**Background**

We rent light robot arms to workshops. They work long shifts in dust and oil mist, and often come back after collisions. Each joint needs a hollow-shaft strain wave reducer, without motor or brake, that also carries the next link of the arm.

**Goals**

- Ratio 80, with the base flange held.
- Output torque: 33 N m rated, 72 N m in repeated starts and stops, 125 N m momentary in a collision.
- Link load: a tilting moment of 187 N m together with 1,870 N across the axis.
- The motor gives 0.6 N m at rated load. Input speed is 3,000 r/min on average and 5,000 r/min at peak.
- Backlash of no more than 30 arcseconds.
- 10,000 hours at rated load in any position, with no regreasing and no leaks.
- Whatever rubs on the input shaft can be changed between rentals without opening the gear.

**Constraints**

- Length over everything at most 57 mm; mass at most 1.6 kg.
- Link flange at the front: pilot 95 h7, which is also the largest diameter allowed; twelve M3 bolts on 84 mm.
- Base flange at the rear: pilot 50 h7, 7 mm long; sixteen M3 bolts on 62 mm.
- All flange bolts are tightened to 3 kN.
- Input at the front: a 30 h7 shaft end that stands 5 mm proud of the link flange, with six M3 threads on 25.5 mm.
- A fixed cable tube of 18 mm outside diameter passes through the turning shaft.
- Surroundings of 0 to 40 °C; the case may reach 80 °C.
- 3,000 units a year, at a purchase price of at most €300.

**Design reasoning**

## What the arm asks of the gear

- **Input:** 33 N m / 80 = 0.41 N m. The motor gives 0.6 N m, so efficiency must reach 69%.
- **Bending:** the thin gear bends twice a turn. 2 × 3,000 × 60 × 10,000 = 3.6 billion cycles, so its stress must stay below the fatigue limit.
- **Flange grip at friction 0.15:** front 12 × 3 kN × 0.15 × 0.042 m = 227 N m; rear 16 × 3 kN × 0.15 × 0.031 m = 223 N m. Both exceed 125 N m. With 1,870 N across the axis, the front needs 125 / 0.042 + 1,870 = 4,850 N of its 5,400 N, so the host's bolts can carry the torque and my own screws only hold the unit together.

## Design decisions

**1. A hollow shaft within 57 mm: a top-hat flexspline.** The shaft needs a 30 × 42 × 7 mm bearing at the front. A cup-shaped flexspline would be bolted inside its 49 mm barrel, where that bearing leaves a ring 3.5 mm wide; an M3 head needs 5.5 mm. The bearing would move ahead of the cup and add 7 mm, giving 58.5 mm. A top hat is clamped at an outer rim, so the bearing nests in the barrel and the unit is 51.5 mm long.

**2. Ratio 80 from two teeth of difference.** The flexspline has 160 teeth and the circular spline 162: 160 / 2 = 80. The module is 0.3 mm, so the cam lifts the teeth by 0.3 mm. On the short axis the tips clear each other by about 0.29 mm. Double-arc teeth would share the load more evenly but need their own hob form. The price aim decides for short, shifted involutes.

**3. Bending 3.6 billion times: a 0.3 mm barrel.**
- Near the teeth the wave is 0.24 mm. Bending stress is 206,000 × 0.15 × 3 × 0.24 / 24.7² = 36 MPa, and twice the wall would double it. Under the tooth roots, 0.5 mm of steel bends by 0.3 mm and sees about twice that, before the notch effect.
- Rated torque adds 33,000 / (2π × 24.7² × 0.3) = 29 MPa of shear; 125 N m gives 109 MPa.
- At 72 N m, 42CrMo4 tempered to 1,100 MPa would leave the tooth roots a safety of only about 1.0, where 1.5 is usual. The flexspline is therefore 34CrNiMo6 tempered to 1,350 MPa, with shot-peened roots. If peening adds 20%, the safety is 1.0 × 1,350 / 1,100 × 1.2 = 1.47, just short of that.
- The barrel flares, so the wave grows from 0.24 to 0.36 mm along the teeth. The teeth are crowned to match, and their flanks close over the balls. This, with splines and wave generators matched in sets, serves the backlash target.

**4. No room for a floating cam.** A coupling that lets the cam centre itself would have to fit between the 30 mm shaft and the flexible bearing's 35.56 mm bore, which is 2.8 mm a side. The cam is therefore one piece with the shaft, 36.16 by 34.92 mm. The bore is 21 mm: it clears the cable tube by 1.5 mm a side and leaves 0.75 mm of steel on both sides of the end threads.

**5. A fixed cam needs true pilots.** Four pilots, on 90 mm (twice), 70 mm and 54 mm, have 0.005 mm of nominal play, and each spigot is finished to suit its bore. Aluminium covers would save mass, but from 20 to 80 °C a 90 mm bore would open by (23 − 12) × 10⁻⁶ × 90 × 60 = 0.06 mm against the steel ring. The mass limit allows steel covers, so they are C45.

**6. Carrying the link between two bolt circles: crossed rollers.**
- Two ball bearings 10 mm apart would take the moment as a couple of 187 / 0.010 = 18.7 kN each.
- Thirty-six crossed rollers on a 70 mm circle bring the worst one to 187 / (0.035 × 9) = 594 N from the moment and 1,870 / 9 = 208 N from the side load. Along the contact that is 802 × √2 = 1.13 kN.
- A plain bought bearing does not fit: its outer ring and a housing wall would have to share the 1.45 mm between the outer V's relief groove and the front bolt holes. The rings are therefore made here, and carry the bolt holes themselves.

**7. Getting the rollers in.** A split ring would break the raceway all round. Instead, the outer ring has one 8 mm radial hole; a roller at 45° is 6.8 mm high. A plug closes it, ground in place with the ring. Its 2 mm pin sees 802 / (2 × 3.14) = 128 MPa of shear.

**8. Holding the shaft against the gear's pull.** A wave washer presses the shaft rearward with 134 × (1.7 − 0.9) = 107 N. The gear pulls with 2 × 33 / 0.0508 × 0.07 × tan 20° = 33 N at rated torque and 72 N in starts. A stack 0.25 mm out leaves only 134 × 0.55 = 74 N, too close to rely on, so the washer's force must be measured and the stack shimmed to suit. A collision gives 125 N, and the shaft then shifts by (125 − 107) / 134 = 0.13 mm; the washer is flat after 0.4 mm.

**9. Grease in, dust out.** Shaft seals see π × 0.030 × 5,000 / 60 = 7.9 m/s, so they are fluororubber on hardened tracks. The support bearings have shields instead of rubbing seals, to spare the 0.6 N m. A nitrile seal closes the slow gap between the bearing rings, and four O-rings close the clamped faces.

## Making 3,000 a year

- **Flexspline, 34CrNiMo6:** forged as a hat and tempered to 1,350 MPa. A bar blank of 95 × 32 mm would weigh 1.8 kg; the forging takes a third of that. It is bored while thick, thinned from outside, then hobbed. Last, the tooth roots are peened with 0.05 mm shot, before the sets are matched.
- **Circular spline, 42CrMo4:** turned from tempered tube and broached in one stroke, so the bore ahead of the teeth is wider than their roots.
- **Hollow shaft, 42CrMo4:** turned, cam milled, seal tracks hardened, tracks and journals ground. The journals have undercuts for the wheel.
- **Bearing rings, 100Cr6:** turned from tube, drilled soft, hardened only under the V, ground.
- **Loading plug, 100Cr6:** turned from bar, V milled, hardened, ground in its ring.
- **Covers, C45:** turned from slugs; pilot, bearing seat and seal seat are bored in one chucking.
- **Roller spacers, PA6:** moulded, 108,000 a year.
- **Retainer guard, stainless 304:** laser cut.
- **Bought:** flexible bearing, two 6806-2Z/C3 bearings, rollers, wave washer, seals, O-rings, M3 screws and pins.
- **Cables:** none of its own; the host's tube passes through the bore.

## Assembly and service

1. Lay the outer ring on its rear face. Set in the inner ring with its dowel, feed in the rollers with spacers between them, then fit and pin the plug.
2. Add an O-ring, the flexspline, and the front cover with its washer and O-ring. Fit four screws, snug only.
3. Turn over. Press in the output seal and lay in an O-ring.
4. Put the guard, flexible bearing and support bearings on the shaft. Grease, and ease it in from the rear.
5. Slide on the circular spline, then an O-ring and the rear cover. Tighten all eight screws crosswise while the input turns.
6. Press in both shaft seals from outside. They are changed the same way.

## Check against the brief

| Target | Verdict |
|---|---|
| Ratio 80 | Met |
| 33 N m rated | To be tested; estimated root safety 2.5 |
| 72 N m starts and stops | To be tested; estimated root safety 1.47 with peened roots, just short of the usual 1.5 |
| 125 N m momentary | Flange grip met, 4.85 of 5.4 kN with the side load; teeth to be tested |
| 187 N m with 1,870 N | To be tested; worst roller 1.13 kN, plug pin 128 MPa |
| 0.6 N m input, 3,000 and 5,000 r/min | To be tested for efficiency and heat |
| Backlash 30 arcseconds | To be tested |
| 10,000 hours, no leaks | To be tested; the flexible bearing's life must first be worked out from its maker's load rating |
| Shaft seals changed from outside | Met |
| Length 57 mm, diameter 95 mm | Met: 51.5 and 95 mm |
| Mass 1.6 kg | Met: 1.38 kg |
| Flanges, shaft end, cable tube | Met: 95 h7, twelve M3 on 84 mm; 50 h7 × 7 mm, sixteen on 62 mm; 30 h7, 5 mm proud, six on 25.5 mm; 21 mm bore for the 18 mm tube |
| Surroundings of 0 to 40 °C, case at 80 °C | To be tested, including input torque with cold grease |
| €300 | Not costed; served by involute teeth, the forging, plain C45 covers and bought bearings |

**A weak spot I do not accept untested:** A flexspline root that cracks through drops the link, even with the motor braked. The safety of 1.47 at 72 N m is only an estimate, and it leans on the peening. The tooth roots are still drawn sharp; they need a radius worked out to give 1.5. Before release, a fatigue test must show the usual reserve of about 1.5.

**A leak path still open:** The loading plug has no seal of its own. It needs a sealing compound, and the leak test must cover it.

**Weak spots I accept:**
- The output seal sits behind the 75 mm rear cover, so changing it means opening the gear.
- The gear can be driven backwards, so the arm needs a brake.

design.py (build123d, millimetres) builds the pieces and their assembly, and ends with product, the parts list, where each made piece names the folder of its shop programs. Its other words: bodies: what moves as one, the first standing still; joins: how the copies of a body hold; joints: a tree, each at 0 in the pose drawn; flexible: thin and springy; couples: gears, screws, belts and cables; order: each copy with the way it comes from, and how far; show: about six seconds of the product at work; stands: false if it is held, hung or bolted down; mounted: what a wall, door or bench holds; planet: wheels on a carrier; bends: pressed aside as the other moves; part_of: the larger machine; carries: the load of its use; yearly: how many are made in a year; spec: the ratings, loads, sizes and flows of such a product; tolerances: datums, sizes and fits that matter, by piece.

FILE: design.py
"""Size 20 sealed hollow-shaft strain wave reducer, ratio 80, 33 N m.

The hollow shaft is the input. Its oval cam bends a thin ball bearing and the flexspline, whose 160 teeth roll in
the circular spline's 162. With the rear group held, the front group turns back once for 80 turns of the shaft.
The unit is sealed and greased for life. Motor, brake, encoders and cables belong to the host robot.

Every piece is built about its own z axis, which points to the rear. A name that ends in _Z is a depth behind the
front mounting face; the large pieces have their origin in that face, so that they share these depths.
"""

import math

from build123d import *


EDGE, SMALL_EDGE, ROOT_R = 0.5, 0.3, 0.3  # chamfers, and the radius in a turned corner
M3, M3_PITCH, M3_CORE, M3_CLEAR = 3, 0.5, 2.5, 3.5
HEAD_D, HEAD_H, KEY_AF, KEY_DEPTH = 5.5, 3, 2.5, 1.6  # ISO 4762 M3
SINK_D, SINK_DEPTH = 6.2, 3.1
THREAD_DEPTH, CORE_DEPTH = 6.5, 8.5
PIN_D, PIN_SEAT_D, PIN_CLEAR = 3, 2.99, 3.2  # ISO 2338 m6
PIN_SEAT_BAND = [-0.009, 0.009]  # on the reamed seats of the pressed pins
PILOT_PLAY = 0.005  # comes off each spigot, which is finished to suit its bore; the gears run true within 0.02
HOST_PLAY = 0.015  # the middle of h7, on the covers' pilots

# Hollow shaft; its end takes a pulley or rotor on 30 h7 with six M3
SHAFT_D, BORE_D = 30, 21
TRACK_D = SHAFT_D - 0.01  # h7, so that the bearings slide over the seal tracks
SHAFT_FRONT_Z = -5
REAR_Z = 46.5
END_HOLES, END_CIRCLE_D, END_HOLE_ANGLE = 6, 25.5, 30
END_THREAD_DEPTH, END_CORE_DEPTH = 6, 7.5
SHOULDER_D, COLLAR_D, COLLAR_W = 33, 38, 1.5
UNDERCUT_D, UNDERCUT_W, UNDERCUT_RAMP, UNDERCUT_R = 29.6, 1.5, 0.75, 0.4  # the wheel's run-out at each journal's shoulder
FLEX_SEAT_D, WAVE = 35.56, 0.3  # the flexible bearing's bore, and how far the cam bends it out and in
BOND_GAP = 0.02
CAM_LONG_R, CAM_SHORT_R = FLEX_SEAT_D / 2 + WAVE, FLEX_SEAT_D / 2 - WAVE - BOND_GAP
CAM_LEAD_D = 34.5  # small end of the lead-in cone

# Front cover; its face is the size 20 flange: twelve M3 on 84, pilot 95 h7
COVER_D, COVER_END_Z = 95, 10.5
RECESS_IN_D, RECESS_OUT_D, RECESS_DEPTH = 50, 70, 1
FRONT_HOLES, FRONT_CIRCLE_D, FRONT_HOLE_ANGLE = 12, 84, 15
SCREWS, FRONT_SCREW_ANGLE, FRONT_SCREW_L = 4, 30, 10
FRONT_TURN = 225
BOSS_D, BOSS_END_Z, WEB_D, WEB_W = 46, 14.5, 38, 1
PIN_HOLE_DEPTH = 2

# Shaft seals 30 x 40 x 5 and output seal 69 x 78 x 5
SEAL_D, SEAL_W, SEAL_SET = 40, 5, 0.2
OUTPUT_SEAL_D = 78
SEAL_WALL, SEAL_GRIP, DUST_GAP, GARTER_D = 1.1, 0.15, 0.1, 1.2
LIP_Z, LIP_T, LIP_LIFT, LIP_SQUEEZE = 3.8, 0.7, 0.6, 0.1

# Support bearings 6806: tight on the shaft, sliding in the covers. A wave washer ahead of the front one holds the rear one
# against its cover with about 105 N; the wave generator pulls with 33 N at the rated torque, and 72 N in starts and stops.
BEARING_D, BEARING_W, BEARING_RING, BEARING_BALL_D, BEARING_BALLS, BALL_PLAY = 42, 7, 1.9, 3.2, 18, 0.03
JOURNAL_D, SEAT_D = SHAFT_D + 0.01, BEARING_D + 0.008  # k5 and H6
JOURNAL_BAND = [-0.008, 0.001]  # the limits of 30 k5, from the size as drawn
WASHER_D, WASHER_BORE, WASHER_T, WASHER_WAVES = 41.5, 36.5, 0.5, 4  # 134 N/mm
WASHER_FREE, WASHER_FITTED = 1.7, 0.9  # its heights; the stack may be 0.25 out either way
WASHER_Z = SEAL_SET + SEAL_W + WEB_W
FRONT_BEARING_Z = WASHER_Z + WASHER_FITTED
SHOULDER_Z = FRONT_BEARING_Z + BEARING_W
REAR_BEARING_Z = 33.5
REAR_SEAT_Z = REAR_BEARING_Z + BEARING_W
REAR_SEAL_Z = REAR_Z - SEAL_SET - SEAL_W

# Flexible bearing and the washer that keeps its retainer in
FLEX_BORE, FLEX_W, FLEX_RING, FLEX_BALL_D, FLEX_BALLS = 49.07, 7.2, 1.25, 5, 23
FLEX_Z, GROOVE_RATIO = 25.5, 0.515
FLEX_PITCH_D = (FLEX_SEAT_D + FLEX_BORE) / 2
RETAINER_T, RETAINER_W, POCKET_D = 2, 4.8, 5.15
GUARD_D, GUARD_BORE, GUARD_T = 43.5, 36.4, 0.5
GUARD_Z = FLEX_Z - GUARD_T
COLLAR_Z, CAM_END_Z = GUARD_Z - COLLAR_W, FLEX_Z + FLEX_W

MODULE, PRESSURE_ANGLE, DEDENDUM = 0.3, 20, 1.25
FLEX_TEETH, FLEX_SHIFT, FLEX_TIP_D = 160, 4.75, 51.18
SPLINE_TEETH, SPLINE_SHIFT, SPLINE_TIP_D, SPLINE_ROOT_D = 162, 4.65, 50.95, 51.85
FLEX_ROOT_D = MODULE * (FLEX_TEETH + 2 * FLEX_SHIFT - 2 * DEDENDUM)
RATIO = FLEX_TEETH / (SPLINE_TEETH - FLEX_TEETH)
TEETH_Z, TEETH_END_Z, TEETH_RAMP = 25, 33.5, 1.5
# The barrel flares from its diaphragm, so the wave is 0.24 at the teeth's front end and 0.36 at the rear. The flexspline's
# teeth are crowned against that: each flank falls away both ways from CROWN_Z, and more steeply behind END_RELIEF_Z.
# Between the two, over the balls, the flanks close; they stand 0.02 open at the front end and 0.006 at the rear.
# Splines and wave generator are matched in sets.
CROWN_Z, CROWN_LEAD, END_RELIEF_Z, END_RELIEF_LEAD = 27, 0.33, 30.5, 0.5  # leads in degrees
END_DROP = 0.09  # tips and roots fall by this toward the rear end, so that the tips keep their land
FLEX_END_D = FLEX_TIP_D - 2 * END_DROP
SPLINE_LEAD_D = 51.3  # the internal tips are cut back toward the front, where the wave is lowest
# Inside this diameter the internal flanks fall away at this angle to the radius: the flexspline winds up under load,
# and its tips still enter clear at the momentary torque.
TIP_RELIEF_D, TIP_RELIEF_ANGLE = 51.4, 50

# Flexspline
RIM_Z, RIM_END_Z, RIM_BORE = 5, 7.5, 74
BARREL_T, DIAPHRAGM_T, KNEE_R, RIM_ROOT_R = 0.3, 0.35, 1.2, 0.8
MOUTH_D, MOUTH_L = FLEX_BORE + 0.4, 0.7  # lead-in for the wave generator
BARREL_D, DIAPHRAGM_Z = FLEX_BORE + 2 * BARREL_T, RIM_END_Z - DIAPHRAGM_T

# Crossed roller bearing 54 x 90 x 18.5; the outer ring is the 90 h7 pilot
BODY_D, BODY_END_Z = 90, 25
OUTER_BORE, INNER_D, INNER_BORE, INNER_Z, INNER_END_Z = 71, 69, 54, 8.5, 26
RACE_D, RACE_Z, ROLLER_D, ROLLER_L, ROLLERS = 70, 14, 5, 4.9, 36
PRELOAD = 0.003  # set by the grade of the rollers, about 115 N on each
RACE_HALF = (ROLLER_D - PRELOAD) / math.sqrt(2)
RACE_SKIN = 1.5  # how deep the rings and the plug are hardened under the V, before grinding
RELIEF_W, RELIEF_DEPTH = 1.3, 3.8  # groove at the root of each V, from the roller circle
SPACER_D, SPACER_L, SPACER_WEB, SPACER_SEAT_R, SPACER_CIRCLE_D = 4.2, 2, 1.06, 2.55, 69.2
PLUG_D, PLUG_SET = 8, 0.3
PLUG_PIN_D, PLUG_PIN_Z, PLUG_PIN_L = 2, 3.2, 18
PLUG_PIN_OVER = 0.005  # the middle of m6, in a seat that is reamed to size
PLUG_PIN_CLEAR = 2.2  # in the flexspline and the front cover
PLUG_PIN_EDGE = 1.5 * PLUG_PIN_D  # from the pin's axis to the plug's outer end
PLUG_PIN_R = BODY_D / 2 - PLUG_SET - PLUG_PIN_EDGE
SETBACK_Z = 8  # the outer ring's face stands back from the diaphragm
OUTPUT_SEAL_Z = BODY_END_Z - SEAL_W

# Circular spline and rear cover; the rear face takes sixteen M3 on 62, pilot 50 h7
SPLINE_D, SPIGOT_Z, SPIGOT_BORE = 70, 21, 52.2
REAR_COVER_D, REAR_COVER_Z, REAR_FACE_Z, REAR_PILOT_D = 75, 30.5, 39.5, 50
CLEARING_D, CLEARING_Z = 53, 35  # room for the flexspline's end
REAR_HOLES, REAR_CIRCLE_D, REAR_SCREW_L = 16, 62, 16
REAR_SCREW_ANGLE = 180 / REAR_HOLES
DOWEL_ANGLE, DOWEL_Z, DOWEL_L = REAR_SCREW_ANGLE + 45, 21, 14

# O-rings of 1 mm cord, squeezed by a quarter
CORD, GLAND_W, GLAND_DEPTH = 1, 1.5, 0.75
RIM_RING_BORE, SPLINE_RING_BORE = 76, 54.5
RIM_GLAND_D, SPLINE_GLAND_D = RIM_RING_BORE + CORD, 55.3  # middle of the groove


def half_section(*corners):
    """The section to revolve, from (diameter, z) corners. A third number chamfers its corner; a negative one rounds it."""
    with BuildSketch(Plane.XZ) as section:
        with BuildLine():
            Polyline(*[(d / 2, z) for d, z, *_ in corners], close=True)
        make_face()
        for d, z, size in (corner for corner in corners if len(corner) == 3):
            vertex = section.vertices().sort_by_distance((d / 2, z, 0))[0]
            if size > 0:
                chamfer(vertex, size)
            else:
                fillet(vertex, -size)
    return section.sketch


def polar(r, angle):
    return r * math.cos(math.radians(angle)), r * math.sin(math.radians(angle))


def on_circle(diameter, count, first=0):
    """The (x, y) of evenly spaced holes."""
    return [polar(diameter / 2, first + 360 * k / count) for k in range(count)]


FRONT_BOLTS = on_circle(FRONT_CIRCLE_D, FRONT_HOLES, FRONT_HOLE_ANGLE)
FRONT_SCREWS = on_circle(FRONT_CIRCLE_D, SCREWS, FRONT_SCREW_ANGLE)
PLUG_PIN = on_circle(2 * PLUG_PIN_R, 1)
REAR_BOLTS = on_circle(REAR_CIRCLE_D, REAR_HOLES)
REAR_SCREWS = on_circle(REAR_CIRCLE_D, SCREWS, REAR_SCREW_ANGLE)
DOWEL = on_circle(REAR_CIRCLE_D, 1, DOWEL_ANGLE)
END_THREADS = on_circle(END_CIRCLE_D, END_HOLES, END_HOLE_ANGLE)


def on_face(places, z, way):
    """Hole places on the face at depth z, for holes that run to the rear (way 1) or to the front (-1)."""
    return Locations(*[Plane((x, y, z), z_dir=(0, 0, -way)) for x, y in places])


def holes(places, diameter, z_from, z_to):
    """Cuts plain holes between two depths in the part that is being built."""
    with on_face(places, z_from, math.copysign(1, z_to - z_from)):
        Hole(diameter / 2, abs(z_to - z_from))


def tapped(places, z, way, thread_depth=THREAD_DEPTH, core_depth=CORE_DEPTH):
    """Cuts blind M3 holes in the part that is being built."""
    with on_face(places, z, way):
        Hole(M3 / 2, thread_depth)
        Hole(M3_CORE / 2, core_depth)


def gland(diameter, z_face, way):
    """The section of an O-ring groove in the face at z_face."""
    floor = z_face + way * GLAND_DEPTH
    return half_section((diameter - GLAND_W, z_face), (diameter + GLAND_W, z_face), (diameter + GLAND_W, floor), (diameter - GLAND_W, floor))


def raceway(way, stock=0, land=None):
    """The corners of the V with its relief groove, front to rear, in the outer ring (way 1) or the inner ring (-1)."""
    land = land or (OUTER_BORE if way > 0 else INNER_D)
    half = RACE_HALF - stock * math.sqrt(2)
    mouth = half - abs(land - RACE_D) / 2
    flank_end, root = RACE_D + way * (2 * half - RELIEF_W), RACE_D + way * 2 * RELIEF_DEPTH
    side = [(land, mouth), (flank_end, RELIEF_W / 2), (root, RELIEF_W / 2)]
    return [(d, RACE_Z - z) for d, z in side] + [(d, RACE_Z + z) for d, z in side[::-1]]


def flank(teeth, shift, inner_d, outer_d, steps=2):
    """(radius, degrees from the tooth's middle) along an involute flank, outward. An internal gear's gaps have this shape."""
    pressure = math.radians(PRESSURE_ANGLE)
    base_r = MODULE * teeth * math.cos(pressure) / 2
    at_base = (math.pi / 2 + 2 * shift * math.tan(pressure)) / teeth + math.tan(pressure) - pressure
    radii = [(inner_d + (outer_d - inner_d) * k / steps) / 2 for k in range(steps + 1)]
    return [(r, math.degrees(at_base - math.tan(math.acos(base_r / r)) + math.acos(base_r / r))) for r in radii]


def spline_flank(steps=2):
    """The same along a flank of the circular spline: its tip relief, which starts in the bore, then the involute."""
    involute = flank(SPLINE_TEETH, SPLINE_SHIFT, TIP_RELIEF_D, SPLINE_ROOT_D, steps)
    (knee_r, knee_angle), start_r = involute[0], (SPLINE_TIP_D - MODULE / 3) / 2
    fall = (knee_r - start_r) * math.tan(math.radians(TIP_RELIEF_ANGLE))
    return [(start_r, knee_angle + math.degrees(fall / start_r)), *involute]


def tooth_gap(side, z):
    """The section at depth z of the gap on +x that lies between this flank and its mirror image; the last three points are the involute."""
    left, right = ([polar(r, way * angle) for r, angle in side] for way in (1, -1))
    with BuildSketch(Plane.XY.offset(z)) as gap:
        with BuildLine():
            ThreePointArc(*left[-3:])
            Line(left[-1], right[-1])
            ThreePointArc(*right[-3:][::-1])
            Polyline(*right[:-2][::-1], *left[:-2])
        make_face()
    return gap.sketch


def crowning(z):
    """How far each flank of the flexspline stands back at depth z, along the reference circle."""
    slope, end_slope = (math.tan(math.radians(lead)) for lead in (CROWN_LEAD, END_RELIEF_LEAD))
    return slope * abs(z - CROWN_Z) + (end_slope - slope) * max(z - END_RELIEF_Z, 0)


def flexspline_gap(z, drop=0):
    half_pitch = 180 / FLEX_TEETH + math.degrees(2 * crowning(z) / (MODULE * FLEX_TEETH))
    tooth = flank(FLEX_TEETH, FLEX_SHIFT, FLEX_ROOT_D - 2 * drop, FLEX_TIP_D + MODULE / 3)
    return tooth_gap([(r, half_pitch - angle) for r, angle in tooth], z)


def undercut(shoulder_z, way, journal_d=JOURNAL_D):
    """The corners from a journal through its undercut to the shoulder, which lies behind it (way 1) or in front (-1)."""
    start_z = shoulder_z - way * UNDERCUT_W
    return [(journal_d, start_z), (UNDERCUT_D, start_z + way * UNDERCUT_RAMP), (UNDERCUT_D, shoulder_z, -UNDERCUT_R)]


def oval(diameter):
    """The scale that bends a ring of this diameter to the cam's form."""
    return (1 + 2 * WAVE / diameter, 1 - 2 * WAVE / diameter, 1)


def make_front_cover():
    """Carries the front seal and bearing. Its skirt centres the flexspline's rim on the outer ring."""
    with BuildPart() as cover:
        revolve(half_section(
            (SEAL_D, 0, SMALL_EDGE), (COVER_D - HOST_PLAY, 0, EDGE), (COVER_D - HOST_PLAY, COVER_END_Z, EDGE),
            (BODY_D, COVER_END_Z, SMALL_EDGE), (BODY_D, RIM_Z), (BOSS_D, RIM_Z), (BOSS_D, BOSS_END_Z, SMALL_EDGE),
            (SEAT_D, BOSS_END_Z, SMALL_EDGE), (SEAT_D, WASHER_Z), (WEB_D, WASHER_Z), (WEB_D, WASHER_Z - WEB_W), (SEAL_D, WASHER_Z - WEB_W)), Axis.Z)
        revolve(half_section(
            (RECESS_IN_D - 2 * RECESS_DEPTH, 0), (RECESS_IN_D, RECESS_DEPTH), (RECESS_OUT_D, RECESS_DEPTH),
            (RECESS_OUT_D + 2 * RECESS_DEPTH, 0)), Axis.Z, mode=Mode.SUBTRACT)
        revolve(gland(RIM_GLAND_D, RIM_Z, -1), Axis.Z, mode=Mode.SUBTRACT)
        holes(FRONT_BOLTS, M3_CLEAR, 0, RIM_Z)
        with on_face(FRONT_SCREWS, 0, 1):
            CounterBoreHole(M3_CLEAR / 2, SINK_D / 2, SINK_DEPTH, RIM_Z)
        holes(PLUG_PIN, PLUG_PIN_CLEAR, RIM_Z, RIM_Z - PIN_HOLE_DEPTH)
    return cover.part


def make_flexspline():
    """Top hat: clamping rim, diaphragm, barrel and teeth. It is made round; the wave generator springs it oval."""
    ramp_z = TEETH_Z - TEETH_RAMP
    with BuildPart() as gap:
        loft([flexspline_gap(ramp_z), flexspline_gap(CROWN_Z), flexspline_gap(END_RELIEF_Z), flexspline_gap(TEETH_END_Z, END_DROP)], ruled=True)
    with BuildPart() as flexspline:
        revolve(half_section(
            (RIM_BORE, RIM_Z, SMALL_EDGE), (BODY_D - PILOT_PLAY, RIM_Z, SMALL_EDGE), (BODY_D - PILOT_PLAY, RIM_END_Z, SMALL_EDGE),
            (BARREL_D, RIM_END_Z, -KNEE_R), (BARREL_D, ramp_z), (FLEX_TIP_D, TEETH_Z), (FLEX_TIP_D, CROWN_Z), (FLEX_END_D, TEETH_END_Z, SMALL_EDGE),
            (MOUTH_D, TEETH_END_Z), (FLEX_BORE, TEETH_END_Z - MOUTH_L), (FLEX_BORE, DIAPHRAGM_Z, -KNEE_R - BARREL_T),
            (RIM_BORE, DIAPHRAGM_Z, -RIM_ROOT_R)), Axis.Z)
        with PolarLocations(0, FLEX_TEETH):
            add(gap.part, mode=Mode.SUBTRACT)
        holes(FRONT_BOLTS + FRONT_SCREWS, M3_CLEAR, RIM_Z, RIM_END_Z)
        holes(PLUG_PIN, PLUG_PIN_CLEAR, RIM_Z, RIM_END_Z)
    return flexspline.part


def make_outer_ring():
    """Outer ring of the crossed roller bearing, with the loading hole on +x."""
    with BuildPart() as ring:
        revolve(half_section(
            (BODY_D - PILOT_PLAY, RIM_END_Z, EDGE), (RIM_BORE, RIM_END_Z), (RIM_BORE, SETBACK_Z), (OUTER_BORE, SETBACK_Z, SMALL_EDGE),
            *raceway(1), (OUTER_BORE, OUTPUT_SEAL_Z), (OUTPUT_SEAL_D, OUTPUT_SEAL_Z, -EDGE),
            (OUTPUT_SEAL_D, BODY_END_Z, SMALL_EDGE), (BODY_D - PILOT_PLAY, BODY_END_Z, EDGE)), Axis.Z)
        revolve(gland(RIM_GLAND_D, RIM_END_Z, 1), Axis.Z, mode=Mode.SUBTRACT)
        holes(FRONT_BOLTS, M3_CLEAR, RIM_END_Z, BODY_END_Z)
        tapped(FRONT_SCREWS, RIM_END_Z, 1)
        holes(PLUG_PIN, PLUG_PIN_D, RIM_END_Z, PLUG_PIN_Z + PLUG_PIN_L)
        with Locations(Plane((BODY_D / 2, 0, RACE_Z), z_dir=(1, 0, 0))):
            CounterSinkHole(PLUG_D / 2, PLUG_D / 2 + EDGE, BODY_D / 2, 90)
    return ring.part


def make_loading_plug():
    """Closes the loading hole. It is pinned without play, and its hardened V is ground flush with the ring's."""
    with BuildPart() as plug:
        with BuildSketch(Plane.YZ.offset(OUTER_BORE / 2)):
            with Locations((0, RACE_Z)):
                Circle((PLUG_D - PILOT_PLAY) / 2)
        extrude(amount=(BODY_D - OUTER_BORE) / 2 - PLUG_SET)
        chamfer(plug.edges().sort_by(Axis.X)[-1], SMALL_EDGE)
        revolve(half_section(*raceway(1, land=RACE_D)), Axis.Z, mode=Mode.SUBTRACT)
        holes(PLUG_PIN, PLUG_PIN_D, RIM_END_Z, BODY_END_Z)
    return plug.part


def make_inner_ring():
    """Inner ring of the crossed roller bearing. The host's sixteen bolts and the four rear screws go into it."""
    gland_d, gland_z = SPLINE_GLAND_D + GLAND_W, INNER_END_Z - GLAND_DEPTH
    with BuildPart() as ring:
        revolve(half_section(
            (INNER_BORE, INNER_Z, 2 * EDGE), (INNER_D, INNER_Z, EDGE), *raceway(-1), (INNER_D, INNER_END_Z, EDGE),
            (gland_d, INNER_END_Z), (gland_d, gland_z), (INNER_BORE, gland_z, SMALL_EDGE)), Axis.Z)
        tapped(REAR_BOLTS + REAR_SCREWS, INNER_END_Z, -1)
        holes(DOWEL, PIN_SEAT_D, INNER_END_Z, DOWEL_Z)
    return ring.part


def make_roller():
    with BuildPart() as roller:
        Cylinder(ROLLER_D / 2, ROLLER_L)
        fillet(roller.edges().filter_by(GeomType.CIRCLE), SMALL_EDGE)
    return roller.part


def make_roller_spacer():
    """Lies between two crossed rollers, with a seat for each."""
    seat_z = SPACER_WEB / 2 + SPACER_SEAT_R
    with BuildPart() as spacer:
        Cylinder(SPACER_D / 2, SPACER_L)
        with Locations((0, 0, seat_z)):
            Cylinder(SPACER_SEAT_R, 2 * SPACER_D, rotation=(0, 90, 0), mode=Mode.SUBTRACT)
        with Locations((0, 0, -seat_z)):
            Cylinder(SPACER_SEAT_R, 2 * SPACER_D, rotation=(90, 0, 0), mode=Mode.SUBTRACT)
    return spacer.part


def make_circular_spline():
    """The rigid internal gear, with relieved tips. Its spigot centres it in the inner ring."""
    with BuildPart() as gap:
        extrude(tooth_gap(spline_flank(), SPIGOT_Z), TEETH_END_Z - SPIGOT_Z, dir=(0, 0, 1))
    with BuildPart() as spline:
        revolve(half_section(
            (SPIGOT_BORE, SPIGOT_Z), (INNER_BORE - PILOT_PLAY, SPIGOT_Z, SMALL_EDGE), (INNER_BORE - PILOT_PLAY, INNER_END_Z),
            (SPLINE_D - PILOT_PLAY, INNER_END_Z, SMALL_EDGE), (SPLINE_D - PILOT_PLAY, TEETH_END_Z, EDGE),
            (SPLINE_TIP_D, TEETH_END_Z), (SPLINE_LEAD_D, TEETH_Z), (SPIGOT_BORE, TEETH_Z - EDGE)), Axis.Z)
        with PolarLocations(0, SPLINE_TEETH, 180 / SPLINE_TEETH):
            add(gap.part, mode=Mode.SUBTRACT)
        revolve(gland(SPLINE_GLAND_D, TEETH_END_Z, -1), Axis.Z, mode=Mode.SUBTRACT)
        holes(REAR_BOLTS + REAR_SCREWS, M3_CLEAR, INNER_END_Z, TEETH_END_Z)
        holes(DOWEL, PIN_CLEAR, INNER_END_Z, TEETH_END_Z)
    return spline.part


def make_rear_cover():
    """Carries the rear seal and bearing. Its skirt centres it on the circular spline."""
    with BuildPart() as cover:
        revolve(half_section(
            (SPLINE_D, REAR_COVER_Z, SMALL_EDGE), (REAR_COVER_D, REAR_COVER_Z, EDGE), (REAR_COVER_D, REAR_FACE_Z, EDGE),
            (REAR_PILOT_D - HOST_PLAY, REAR_FACE_Z, -ROOT_R), (REAR_PILOT_D - HOST_PLAY, REAR_Z, EDGE), (SEAL_D, REAR_Z, SMALL_EDGE),
            (SEAL_D, REAR_SEAL_Z), (WEB_D, REAR_SEAL_Z), (WEB_D, REAR_SEAT_Z), (SEAT_D, REAR_SEAT_Z), (SEAT_D, CLEARING_Z, SMALL_EDGE),
            (CLEARING_D, CLEARING_Z), (CLEARING_D, TEETH_END_Z), (SPLINE_D, TEETH_END_Z)), Axis.Z)
        holes(REAR_BOLTS, M3_CLEAR, REAR_FACE_Z, TEETH_END_Z)
        with on_face(REAR_SCREWS, REAR_FACE_Z, -1):
            CounterBoreHole(M3_CLEAR / 2, SINK_D / 2, SINK_DEPTH, REAR_FACE_Z - TEETH_END_Z)
        holes(DOWEL, PIN_CLEAR, TEETH_END_Z, TEETH_END_Z + PIN_HOLE_DEPTH)
    return cover.part


def make_hollow_shaft():
    """The input, in one piece with the oval cam, whose long axis is x."""
    with BuildPart() as shaft:
        revolve(half_section(
            (BORE_D, SHAFT_FRONT_Z, SMALL_EDGE), (TRACK_D, SHAFT_FRONT_Z, SMALL_EDGE), (TRACK_D, WASHER_Z), (JOURNAL_D, FRONT_BEARING_Z),
            *undercut(SHOULDER_Z, 1), (SHOULDER_D, SHOULDER_Z, SMALL_EDGE), (SHOULDER_D, COLLAR_Z, -2 * ROOT_R),
            (COLLAR_D, COLLAR_Z, SMALL_EDGE), (COLLAR_D, GUARD_Z), (SHOULDER_D, GUARD_Z), (SHOULDER_D, REAR_BEARING_Z),
            *undercut(REAR_BEARING_Z, -1)[::-1], (JOURNAL_D, REAR_SEAT_Z), (TRACK_D, REAR_SEAL_Z), (TRACK_D, REAR_Z, EDGE),
            (BORE_D, REAR_Z, SMALL_EDGE)), Axis.Z)
        with BuildSketch(Plane.XY.offset(GUARD_Z)):
            Ellipse(CAM_LONG_R, CAM_SHORT_R)
            Circle(BORE_D / 2, mode=Mode.SUBTRACT)
        extrude(amount=GUARD_T + FLEX_W)
        revolve(half_section(
            (CAM_LEAD_D, CAM_END_Z), (COLLAR_D, CAM_END_Z), (COLLAR_D, CAM_END_Z - (COLLAR_D - CAM_LEAD_D) / 2)), Axis.Z, mode=Mode.SUBTRACT)
        tapped(END_THREADS, SHAFT_FRONT_Z, 1, END_THREAD_DEPTH, END_CORE_DEPTH)
    return shaft.part


def make_retainer_guard():
    with BuildPart() as guard:
        with BuildSketch():
            Circle(GUARD_D / 2)
            Circle(GUARD_BORE / 2, mode=Mode.SUBTRACT)
        extrude(amount=GUARD_T)
    return guard.part


def flexible_ring(seat_d, way):
    """A ring of the flexible bearing as it sits on the cam; the groove faces out (way 1) or in (-1)."""
    groove_r = GROOVE_RATIO * FLEX_BALL_D
    land_d = seat_d + way * 2 * FLEX_RING
    with BuildPart() as ring:
        revolve(half_section((seat_d, 0, SMALL_EDGE), (land_d, 0), (land_d, FLEX_W), (seat_d, FLEX_W, SMALL_EDGE)), Axis.Z)
        with Locations((0, 0, FLEX_W / 2)):
            Torus(FLEX_PITCH_D / 2 + way * (groove_r - FLEX_BALL_D / 2), groove_r, mode=Mode.SUBTRACT)
        scale(by=oval(seat_d))
    return ring.part


def make_flexible_inner_ring():
    return flexible_ring(FLEX_SEAT_D, 1)


def make_flexible_outer_ring():
    return flexible_ring(FLEX_BORE, -1)


def make_flexible_ball():
    with BuildPart() as ball:
        Sphere(FLEX_BALL_D / 2)
    return ball.part


def make_ball_retainer():
    """A polyamide crown, with its back toward the guard."""
    with BuildPart() as retainer:
        with BuildSketch(Plane.XY.offset(SMALL_EDGE)):
            Circle((FLEX_PITCH_D + RETAINER_T) / 2)
            Circle((FLEX_PITCH_D - RETAINER_T) / 2, mode=Mode.SUBTRACT)
        extrude(amount=RETAINER_W)
        with Locations((0, 0, FLEX_W / 2)):
            with PolarLocations(FLEX_PITCH_D / 2, FLEX_BALLS):
                Cylinder(POCKET_D / 2, 2 * RETAINER_T, rotation=(0, 90, 0), mode=Mode.SUBTRACT)
    return retainer.part


def make_bearing_inner_ring():
    """With its balls."""
    land_d = SHAFT_D + 2 * BEARING_RING
    with BuildPart() as ring:
        revolve(half_section((SHAFT_D, 0, SMALL_EDGE), (land_d, 0), (land_d, BEARING_W), (SHAFT_D, BEARING_W, SMALL_EDGE)), Axis.Z)
        with Locations((0, 0, BEARING_W / 2)):
            with PolarLocations((SHAFT_D + BEARING_D) / 4, BEARING_BALLS):
                Sphere(BEARING_BALL_D / 2, rotation=(0, 90, 0))
    return ring.part


def make_bearing_outer_ring():
    """With both shields."""
    land_d, shield_d = BEARING_D - 2 * BEARING_RING, SHAFT_D + 2 * BEARING_RING + SMALL_EDGE
    near, far = SMALL_EDGE, 2 * SMALL_EDGE
    with BuildPart() as ring:
        revolve(half_section(
            (BEARING_D, 0, SMALL_EDGE), (BEARING_D, BEARING_W, SMALL_EDGE), (land_d, BEARING_W), (land_d, BEARING_W - near),
            (shield_d, BEARING_W - near), (shield_d, BEARING_W - far), (land_d, BEARING_W - far),
            (land_d, far), (shield_d, far), (shield_d, near), (land_d, near), (land_d, 0)), Axis.Z)
        with Locations((0, 0, BEARING_W / 2)):
            Torus((SHAFT_D + BEARING_D) / 4, BEARING_BALL_D / 2 + BALL_PLAY, mode=Mode.SUBTRACT)
    return ring.part


def make_wave_washer():
    """As fitted, pressed down from its free height."""
    mean_r, width, swing, steps = (WASHER_D + WASHER_BORE) / 4, (WASHER_D - WASHER_BORE) / 2, (WASHER_FITTED - WASHER_T) / 2, 12
    with BuildPart() as wave:
        for k in range(steps + 1):
            with BuildSketch(Plane.XZ.rotated((0, 0, 360 / WASHER_WAVES * k / steps))):
                with Locations((mean_r, WASHER_FITTED / 2 + swing * math.sin(math.tau * k / steps))):
                    Rectangle(width, WASHER_T)
        loft()
    with BuildPart() as washer:
        with PolarLocations(0, WASHER_WAVES):
            add(wave.part)
    return washer.part


def lip_seal(shaft_d, seat_d):
    """A cased rubber seal with its back at z = 0, a dust lip, and a sprung lip that faces the grease."""
    outside_d, pocket_d, lip_in_d = seat_d + SEAL_GRIP, seat_d - 2 * SEAL_WALL, shaft_d + 2 * LIP_LIFT
    lip_out_d, lip_end_z = lip_in_d + 2 * LIP_T, SEAL_W - EDGE
    with BuildPart() as seal:
        revolve(half_section(
            (shaft_d + 2 * DUST_GAP, 0), (outside_d, 0, SMALL_EDGE), (outside_d, SEAL_W, EDGE), (pocket_d, SEAL_W),
            (pocket_d, SEAL_WALL), (lip_out_d, SEAL_WALL), (lip_out_d, lip_end_z), (lip_in_d, lip_end_z),
            (shaft_d - 2 * LIP_SQUEEZE, LIP_Z), (lip_in_d, 2 * SEAL_WALL), (lip_in_d, SEAL_WALL)), Axis.Z)
        with Locations((0, 0, LIP_Z)):
            Torus(lip_out_d / 2 + GARTER_D / 6, GARTER_D / 2)
    return seal.part


def make_shaft_seal():
    return lip_seal(SHAFT_D, SEAL_D)


def make_output_seal():
    return lip_seal(INNER_D, OUTPUT_SEAL_D)


def o_ring(bore):
    with BuildPart() as ring:
        Torus((bore + CORD) / 2, CORD / 2)
    return ring.part


def make_rim_o_ring():
    return o_ring(RIM_RING_BORE)


def make_spline_o_ring():
    return o_ring(SPLINE_RING_BORE)


def cap_screw(length):
    with BuildPart() as screw:
        revolve(half_section((0, -length), (M3, -length, SMALL_EDGE), (M3, 0), (HEAD_D, 0), (HEAD_D, HEAD_H, SMALL_EDGE), (0, HEAD_H)), Axis.Z)
        with BuildSketch(Plane.XY.offset(HEAD_H)):
            RegularPolygon(KEY_AF / 2, 6, major_radius=False)
        extrude(amount=-KEY_DEPTH, mode=Mode.SUBTRACT)
    return screw.part


def make_cover_screw():
    return cap_screw(FRONT_SCREW_L)


def make_rear_screw():
    return cap_screw(REAR_SCREW_L)


def pin(diameter, length):
    with BuildPart() as body:
        Cylinder(diameter / 2, length, align=(Align.CENTER, Align.CENTER, Align.MIN))
        chamfer(body.edges().filter_by(GeomType.CIRCLE), SMALL_EDGE)
    return body.part


def make_plug_pin():
    """Locks the loading plug, and clocks the flexspline and the front cover, whose blind hole shuts it in."""
    return pin(PLUG_PIN_D + PLUG_PIN_OVER, PLUG_PIN_L)


def make_dowel():
    """Clocks the circular spline and the rear cover."""
    return pin(PIN_D, DOWEL_L)


AXIS_HEIGHT = COVER_D / 2
UNIT = Location((0, 0, AXIS_HEIGHT), (-90, 0, 0))
FRONT = UNIT * Rot(0, 0, FRONT_TURN)
FLIP = Rot(180, 0, 0)
ROLLER_STEP = 360 / ROLLERS
SPACER_LEAN = math.degrees(math.atan(math.sin(math.radians(ROLLER_STEP / 2))))
ROLLER_PITCH = RACE_D * math.sin(math.radians(SPACER_LEAN))  # between the axes of two neighbours
TRAIN_PLAY = ROLLERS * (ROLLER_PITCH - ROLLER_D - SPACER_WEB)  # 0.64 in all: no spacer can leave its seats, and all may swell


def roller_place(k):
    return FRONT * Rot(0, 0, k * ROLLER_STEP) * Pos(RACE_D / 2, 0, RACE_Z) * Rot(0, 45 * (-1) ** k, 0)


def ball_place(k):
    angle = 360 * k / FLEX_BALLS
    return UNIT * Rot(0, 0, angle) * Pos(FLEX_PITCH_D / 2 + WAVE * math.cos(math.radians(2 * angle)), 0, FLEX_Z + FLEX_W / 2)


def spacer_place(k):
    side = (-1) ** k
    return FRONT * Rot(0, 0, (k + 0.5) * ROLLER_STEP) * Pos(SPACER_CIRCLE_D / 2, 0, RACE_Z) * Rot(side * SPACER_LEAN - 90, 0, 0) * Rot(0, 0, 45 * side)

if __name__ == "__main__":
    roller, spacer, ball = make_roller(), make_roller_spacer(), make_flexible_ball()
    cover_screw, rear_screw, shaft_seal = make_cover_screw(), make_rear_screw(), make_shaft_seal()
    bearing_inner, bearing_outer = make_bearing_inner_ring(), make_bearing_outer_ring()
    rim_o_ring, spline_o_ring = make_rim_o_ring(), make_spline_o_ring()
    assembly = Compound(children=[
        UNIT * make_inner_ring(),  # Inner ring-1
        UNIT * make_circular_spline(),  # Circular spline-1
        UNIT * make_rear_cover(),  # Rear cover-1
        UNIT * Pos(*DOWEL[0], DOWEL_Z) * make_dowel(),  # Dowel-1
        *[UNIT * Pos(x, y, REAR_FACE_Z - SINK_DEPTH) * rear_screw for x, y in REAR_SCREWS],  # Rear screw
        *[UNIT * Pos(0, 0, z - GLAND_DEPTH / 2) * spline_o_ring for z in (INNER_END_Z, TEETH_END_Z)],  # Spline O-ring
        FRONT * make_outer_ring(),  # Outer ring-1
        FRONT * make_loading_plug(),  # Loading plug-1
        FRONT * Pos(*PLUG_PIN[0], PLUG_PIN_Z) * make_plug_pin(),  # Plug pin-1
        FRONT * make_flexspline(),  # Flexspline-1
        FRONT * make_front_cover(),  # Front cover-1
        *[FRONT * Pos(x, y, SINK_DEPTH) * FLIP * cover_screw for x, y in FRONT_SCREWS],  # Cover screw
        *[UNIT * Pos(0, 0, z) * rim_o_ring for z in (RIM_Z - GLAND_DEPTH / 2, RIM_END_Z + GLAND_DEPTH / 2)],  # Rim O-ring
        UNIT * Pos(0, 0, BODY_END_Z) * FLIP * make_output_seal(),  # Output seal-1
        UNIT * Pos(0, 0, SEAL_SET) * shaft_seal,  # Shaft seal-1
        UNIT * Pos(0, 0, REAR_Z - SEAL_SET) * FLIP * shaft_seal,  # Shaft seal-2
        UNIT * Pos(0, 0, WASHER_Z) * make_wave_washer(),  # Wave washer-1
        *[roller_place(k) * roller for k in range(ROLLERS)],  # Roller
        *[spacer_place(k) * spacer for k in range(ROLLERS)],  # Roller spacer
        UNIT * make_hollow_shaft(),  # Hollow shaft-1
        UNIT * Pos(0, 0, GUARD_Z) * make_retainer_guard(),  # Retainer guard-1
        UNIT * Pos(0, 0, FLEX_Z) * make_flexible_inner_ring(),  # Flexible bearing inner ring-1
        UNIT * Pos(0, 0, FLEX_Z) * make_flexible_outer_ring(),  # Flexible bearing outer ring-1
        UNIT * Pos(0, 0, FLEX_Z) * make_ball_retainer(),  # Flexible bearing retainer-1
        *[ball_place(k) * ball for k in range(FLEX_BALLS)],  # Flexible bearing ball
        *[UNIT * Pos(0, 0, z) * bearing_inner for z in (FRONT_BEARING_Z, REAR_BEARING_Z)],  # Support bearing inner ring
        *[UNIT * Pos(0, 0, z) * bearing_outer for z in (FRONT_BEARING_Z, REAR_BEARING_Z)],  # Support bearing outer ring
    ])


def copies(name, count):
    return [f"{name}-{k + 1}" for k in range(count)]


def put(names, way, travel):
    return {"put": [names] if isinstance(names, str) else names, "from": way, "travel": travel}


def loaded(name, angle):
    """The step that feeds a roller or spacer through the loading hole, and the shorter way along the raceway to this angle."""
    if angle:
        return {**put(name, PLUG_WAY, 20), "turn": {"at": CENTRE, "axis": REARWARD, "angle": -angle if angle <= 180 else 360 - angle}}
    # The last roller goes in while its two neighbours are pushed back into the free play of the train
    along = FRONT.y_axis.direction * TRAIN_PLAY / 2
    return {**put(name, PLUG_WAY, 20), "aside": {"Roller spacer-1": list(along), f"Roller spacer-{ROLLERS}": list(-along)}}


def fit(diameter, z, size, centre=(0, 0)):
    """The band of the round face of this diameter at depth z: an ISO class, or [under, over] on the size as drawn."""
    return {"at": [*centre, z], "d": diameter, "size": size}


CENTRE, FORWARD, REARWARD = [0, 0, AXIS_HEIGHT], [0, -1, 0], [0, 1, 0]
PLUG_WAY = [math.cos(math.radians(FRONT_TURN)), 0, -math.sin(math.radians(FRONT_TURN))]
TRACK = [(name, k * ROLLER_STEP / 2) for k, name in enumerate(n for pair in zip(copies("Roller", ROLLERS), copies("Roller spacer", ROLLERS)) for n in pair)]
FLEXIBLE_BEARING = ["Flexible bearing inner ring-1", "Flexible bearing outer ring-1", "Flexible bearing retainer-1", *copies("Flexible bearing ball", FLEX_BALLS)]
RATED_TORQUE, MOMENTARY_TORQUE, INPUT_TORQUE, TILTING_MOMENT = 33, 125, 0.6, 187  # N m
LOAD_ARM = 100  # the host's load is taken this far in front of the rollers
TRAIN_RATIO = (1 + RACE_HALF / RACE_D) / 2
ROLLER_RATIO = TRAIN_RATIO * (RACE_D - RACE_HALF) / ROLLER_D
FLEXIBLE = "flexible ball bearing 35.56 x 49.07 x 7.2"
SUPPORT = "ball bearing 6806-2Z/C3, 30 x 42 x 7"

product = {
    "name": "Hollow-shaft strain wave reducer, size 20, ratio 80",
    "yearly": 3000,
    "part_of": "robot joint",
    "stands": False,
    # The host's bolts, sixteen at the rear and twelve at the front, clamp both stacks and carry the torque; they are left out
    "mounted": ["Rear cover-1"],
    "pieces": {
        "Front cover": {"folder": "front_cover", "material": "steel C45", "finish": "steel"},
        # Only the flexspline's barrel and diaphragm flex; its rim is rigid
        "Flexspline": {"folder": "flexspline", "material": "alloy steel 34CrNiMo6", "finish": "steel", "flexible": True},
        "Outer ring": {"folder": "outer_ring", "material": "bearing steel 100Cr6", "finish": "steel"},
        "Inner ring": {"folder": "inner_ring", "material": "bearing steel 100Cr6", "finish": "steel"},
        "Loading plug": {"folder": "loading_plug", "material": "bearing steel 100Cr6", "finish": "steel"},
        "Roller spacer": {"folder": "roller_spacer", "material": "PA6", "finish": "white plastic"},
        "Circular spline": {"folder": "circular_spline", "material": "alloy steel 42CrMo4", "finish": "steel"},
        "Rear cover": {"folder": "rear_cover", "material": "steel C45", "finish": "steel"},
        "Hollow shaft": {"folder": "hollow_shaft", "material": "alloy steel 42CrMo4", "finish": "steel"},
        "Retainer guard": {"folder": "retainer_guard", "material": "stainless steel 304", "finish": "stainless steel"},
        "Wave washer": {"bought": f"wave spring washer {WASHER_BORE} x {WASHER_D} x {WASHER_T}, free height {WASHER_FREE}", "material": "spring steel",
                        "finish": "blackened steel", "flexible": True},
        "Roller": {"bought": "bearing roller 5 x 4.9, 60 HRC", "material": "bearing steel 100Cr6", "finish": "steel"},
        "Flexible bearing inner ring": {"bought": FLEXIBLE, "material": "bearing steel 100Cr6", "finish": "steel"},
        "Flexible bearing outer ring": {"bought": FLEXIBLE, "material": "bearing steel 100Cr6", "finish": "steel"},
        "Flexible bearing ball": {"bought": FLEXIBLE, "material": "bearing steel 100Cr6", "finish": "chrome"},
        "Flexible bearing retainer": {"bought": FLEXIBLE, "material": "PA6-GF30", "finish": "#d8c9a0 plastic"},
        "Support bearing inner ring": {"bought": SUPPORT, "material": "bearing steel 100Cr6", "finish": "steel"},
        "Support bearing outer ring": {"bought": SUPPORT, "material": "bearing steel 100Cr6", "finish": "steel"},
        "Shaft seal": {"bought": "rotary shaft seal 30 x 40 x 5 FKM", "material": "rubber FKM", "finish": "black rubber", "grams": 5},
        "Output seal": {"bought": "rotary shaft seal 69 x 78 x 5 NBR", "material": "rubber NBR", "finish": "black rubber", "grams": 10},
        "Rim O-ring": {"bought": "ORING 76x1", "material": "rubber NBR"},
        "Spline O-ring": {"bought": "ORING 54.5x1", "material": "rubber NBR"},
        "Cover screw": {"bought": "ISO4762 M3x10", "finish": "blackened steel"},
        "Rear screw": {"bought": "ISO4762 M3x16", "finish": "blackened steel"},
        "Plug pin": {"bought": "hardened dowel pin ISO 8734 2 m6 x 18", "material": "bearing steel 100Cr6", "finish": "steel"},
        "Dowel": {"bought": "ISO2338 3x14"},
    },
    # The four pilots centre the gears, the seats and journals take the 6806 bearings, and the pin seats grip m6 pins
    "tolerances": {
        "Front cover": {"features": [fit(BODY_D, RIM_END_Z, "JS6"), fit(SEAT_D, COVER_END_Z, "JS6")]},
        "Flexspline": {"features": [fit(BODY_D - PILOT_PLAY, (RIM_Z + RIM_END_Z) / 2, "js6")]},
        "Outer ring": {"features": [fit(BODY_D - PILOT_PLAY, OUTPUT_SEAL_Z, "js5"),
                                    *[fit(PLUG_PIN_D, z, PIN_SEAT_BAND, PLUG_PIN[0]) for z in (SETBACK_Z, OUTPUT_SEAL_Z)]]},
        "Loading plug": {"features": [fit(PLUG_PIN_D, RACE_Z, PIN_SEAT_BAND, PLUG_PIN[0])]},
        "Inner ring": {"features": [fit(INNER_BORE, RACE_Z, "JS5"), fit(PIN_SEAT_D, BODY_END_Z, PIN_SEAT_BAND, DOWEL[0])]},
        "Circular spline": {"features": [fit(INNER_BORE - PILOT_PLAY, TEETH_Z, "js5"), fit(SPLINE_D - PILOT_PLAY, REAR_COVER_Z, "js5")]},
        "Rear cover": {"features": [fit(SPLINE_D, (REAR_COVER_Z + TEETH_END_Z) / 2, "JS6"), fit(SEAT_D, REAR_FACE_Z, "JS6")]},
        "Hollow shaft": {"features": [fit(JOURNAL_D, z + BEARING_W / 2, JOURNAL_BAND) for z in (FRONT_BEARING_Z, REAR_BEARING_Z)]},
    },
    "bodies": {
        "rear group": ["Inner ring-1", "Circular spline-1", "Rear cover-1", "Dowel-1", *copies("Rear screw", SCREWS), *copies("Spline O-ring", 2),
                       "Shaft seal-2", "Support bearing outer ring-2"],
        "front group": ["Outer ring-1", "Loading plug-1", "Plug pin-1", "Flexspline-1", "Front cover-1", *copies("Cover screw", SCREWS),
                        *copies("Rim O-ring", 2), "Output seal-1", "Shaft seal-1", "Wave washer-1", "Support bearing outer ring-1"],
        "wave generator": ["Hollow shaft-1", "Retainer guard-1", *FLEXIBLE_BEARING, *copies("Support bearing inner ring", 2)],
        "roller train": copies("Roller spacer", ROLLERS),
        **{f"roller {k + 1}": [f"Roller-{k + 1}"] for k in range(ROLLERS)},
    },
    "joins": [
        ["Plug pin-1", "Outer ring-1", "press"], ["Plug pin-1", "Loading plug-1", "press"], ["Dowel-1", "Inner ring-1", "press"],
        ["Output seal-1", "Outer ring-1", "press"], ["Shaft seal-1", "Front cover-1", "press"], ["Shaft seal-2", "Rear cover-1", "press"],
        ["Support bearing inner ring-1", "Hollow shaft-1", "press"], ["Support bearing inner ring-2", "Hollow shaft-1", "press"],
        # The thin ring is sprung over both lobes, which centre it, and retaining compound holds it there
        ["Flexible bearing inner ring-1", "Hollow shaft-1", "glue"],
    ],
    "joints": [
        {"name": "input", "type": "hinge", "on": "rear group", "moves": "wave generator", "at": CENTRE, "axis": REARWARD},
        {"name": "output", "type": "hinge", "on": "rear group", "moves": "front group", "at": CENTRE, "axis": REARWARD},
        {"name": "roller train", "type": "hinge", "on": "rear group", "moves": "roller train", "at": CENTRE, "axis": REARWARD},
        *[{"name": f"roller {k + 1}", "type": "hinge", "on": "roller train", "moves": f"roller {k + 1}",
           "at": list(roller_place(k).position), "axis": list(roller_place(k).z_axis.direction)} for k in range(ROLLERS)],
    ],
    "couples": [
        # The flexspline meshes with the circular spline where the ring lifts it, and each turn of the wave shifts it back by two teeth
        {"follows": "output", "drive": "input", "ratio": -1 / RATIO, "between": ["Flexspline-1", "Flexible bearing outer ring-1"]},
        # The rollers carry no drive: they roll under the bearing's preload
        {"follows": "roller train", "drive": "output", "ratio": TRAIN_RATIO, "between": ["Roller-2", "Outer ring-1"], "friction": True, "planet": True},
        *[{"follows": f"roller {k + 1}", "drive": "output", "ratio": ROLLER_RATIO, "between": [f"Roller-{k + 1}", "Inner ring-1"],
           "friction": True, "planet": True} for k in range(ROLLERS)],
    ],
    "bends": [["Flexspline-1", "Flexible bearing outer ring-1"]],
    "order": [
        # The outer ring lies in the nest on its rear face, which backs the plug pin, so that no pressing force passes the rollers
        {"put": ["Outer ring-1"]},
        {"group": "inner ring", "steps": [{"put": ["Inner ring-1"]}, put("Dowel-1", REARWARD, 15)]},
        put("@inner ring", FORWARD, 35),
        *[loaded(name, angle) for name, angle in sorted(TRACK, key=lambda item: abs(item[1] - 180))],
        put("Loading plug-1", PLUG_WAY, 15),
        put("Plug pin-1", FORWARD, 25),
        put("Rim O-ring-2", FORWARD, 10),
        put("Flexspline-1", FORWARD, 35),
        {"group": "front cover", "steps": [
            {"put": ["Front cover-1"]}, put("Wave washer-1", REARWARD, 12), put("Rim O-ring-1", REARWARD, 15)]},
        put("@front cover", FORWARD, 25),
        put(copies("Cover screw", SCREWS), FORWARD, 20),
        put("Output seal-1", REARWARD, 15),
        put("Spline O-ring-1", REARWARD, 15),
        {"group": "wave generator", "steps": [
            {"put": ["Hollow shaft-1"]},
            put("Retainer guard-1", REARWARD, 25),
            put(FLEXIBLE_BEARING, REARWARD, 25),
            put(["Support bearing inner ring-1", "Support bearing outer ring-1"], FORWARD, 25),
            put(["Support bearing inner ring-2", "Support bearing outer ring-2"], REARWARD, 20)]},
        # About 18 g of gear grease goes into the flexspline, the teeth and the raceway; it is left out
        # The wave generator springs the flexspline oval, so that the circular spline slides on in mesh
        put("@wave generator", REARWARD, 45),
        put("Circular spline-1", REARWARD, 25),
        put("Spline O-ring-2", REARWARD, 20),
        # The rear cover slides over its bearing, and its screws load the wave washer through the shaft
        put("Rear cover-1", REARWARD, 20),
        # All eight screws are tightened crosswise, in steps, while the input turns and the mesh centres the gears
        put(copies("Rear screw", SCREWS), REARWARD, 30),
        # The shaft seals go on last, over a fitting sleeve, and are changed from outside
        put("Shaft seal-1", FORWARD, 15),
        put("Shaft seal-2", REARWARD, 10),
    ],
    "show": [{"move": {"input": 720}, "seconds": 2}, {"move": {"input": 360 * RATIO / 2}, "seconds": 2.5}, {"move": {"input": 0}, "seconds": 2.5}],
    "carries": [{"on": ["Front cover-1"], "newtons": 1000 * TILTING_MOMENT / LOAD_ARM}],
    "spec": {
        "size": [COVER_D, REAR_Z - SHAFT_FRONT_Z, COVER_D],
        "grams": 1380,
        "mates": [["Front cover-1", f"PCD {FRONT_CIRCLE_D}"], ["Rear cover-1", f"PCD {REAR_CIRCLE_D}"], ["Hollow shaft-1", f"PCD {END_CIRCLE_D}"]],
        "work": [{"drive": "input", "by": "motor", "out": "output", "travel": 360 / RATIO, "newtons": 1000 * RATED_TORQUE, "rated": 1000 * INPUT_TORQUE}],
        "loads": [{"joint": "output", "newton_metres": MOMENTARY_TORQUE},
                  {"on": "Front cover-1", "newtons": 1000 * TILTING_MOMENT / LOAD_ARM, "way": [0, 0, -1], "at": [0, RACE_Z - LOAD_ARM, AXIS_HEIGHT]}],
    },
}
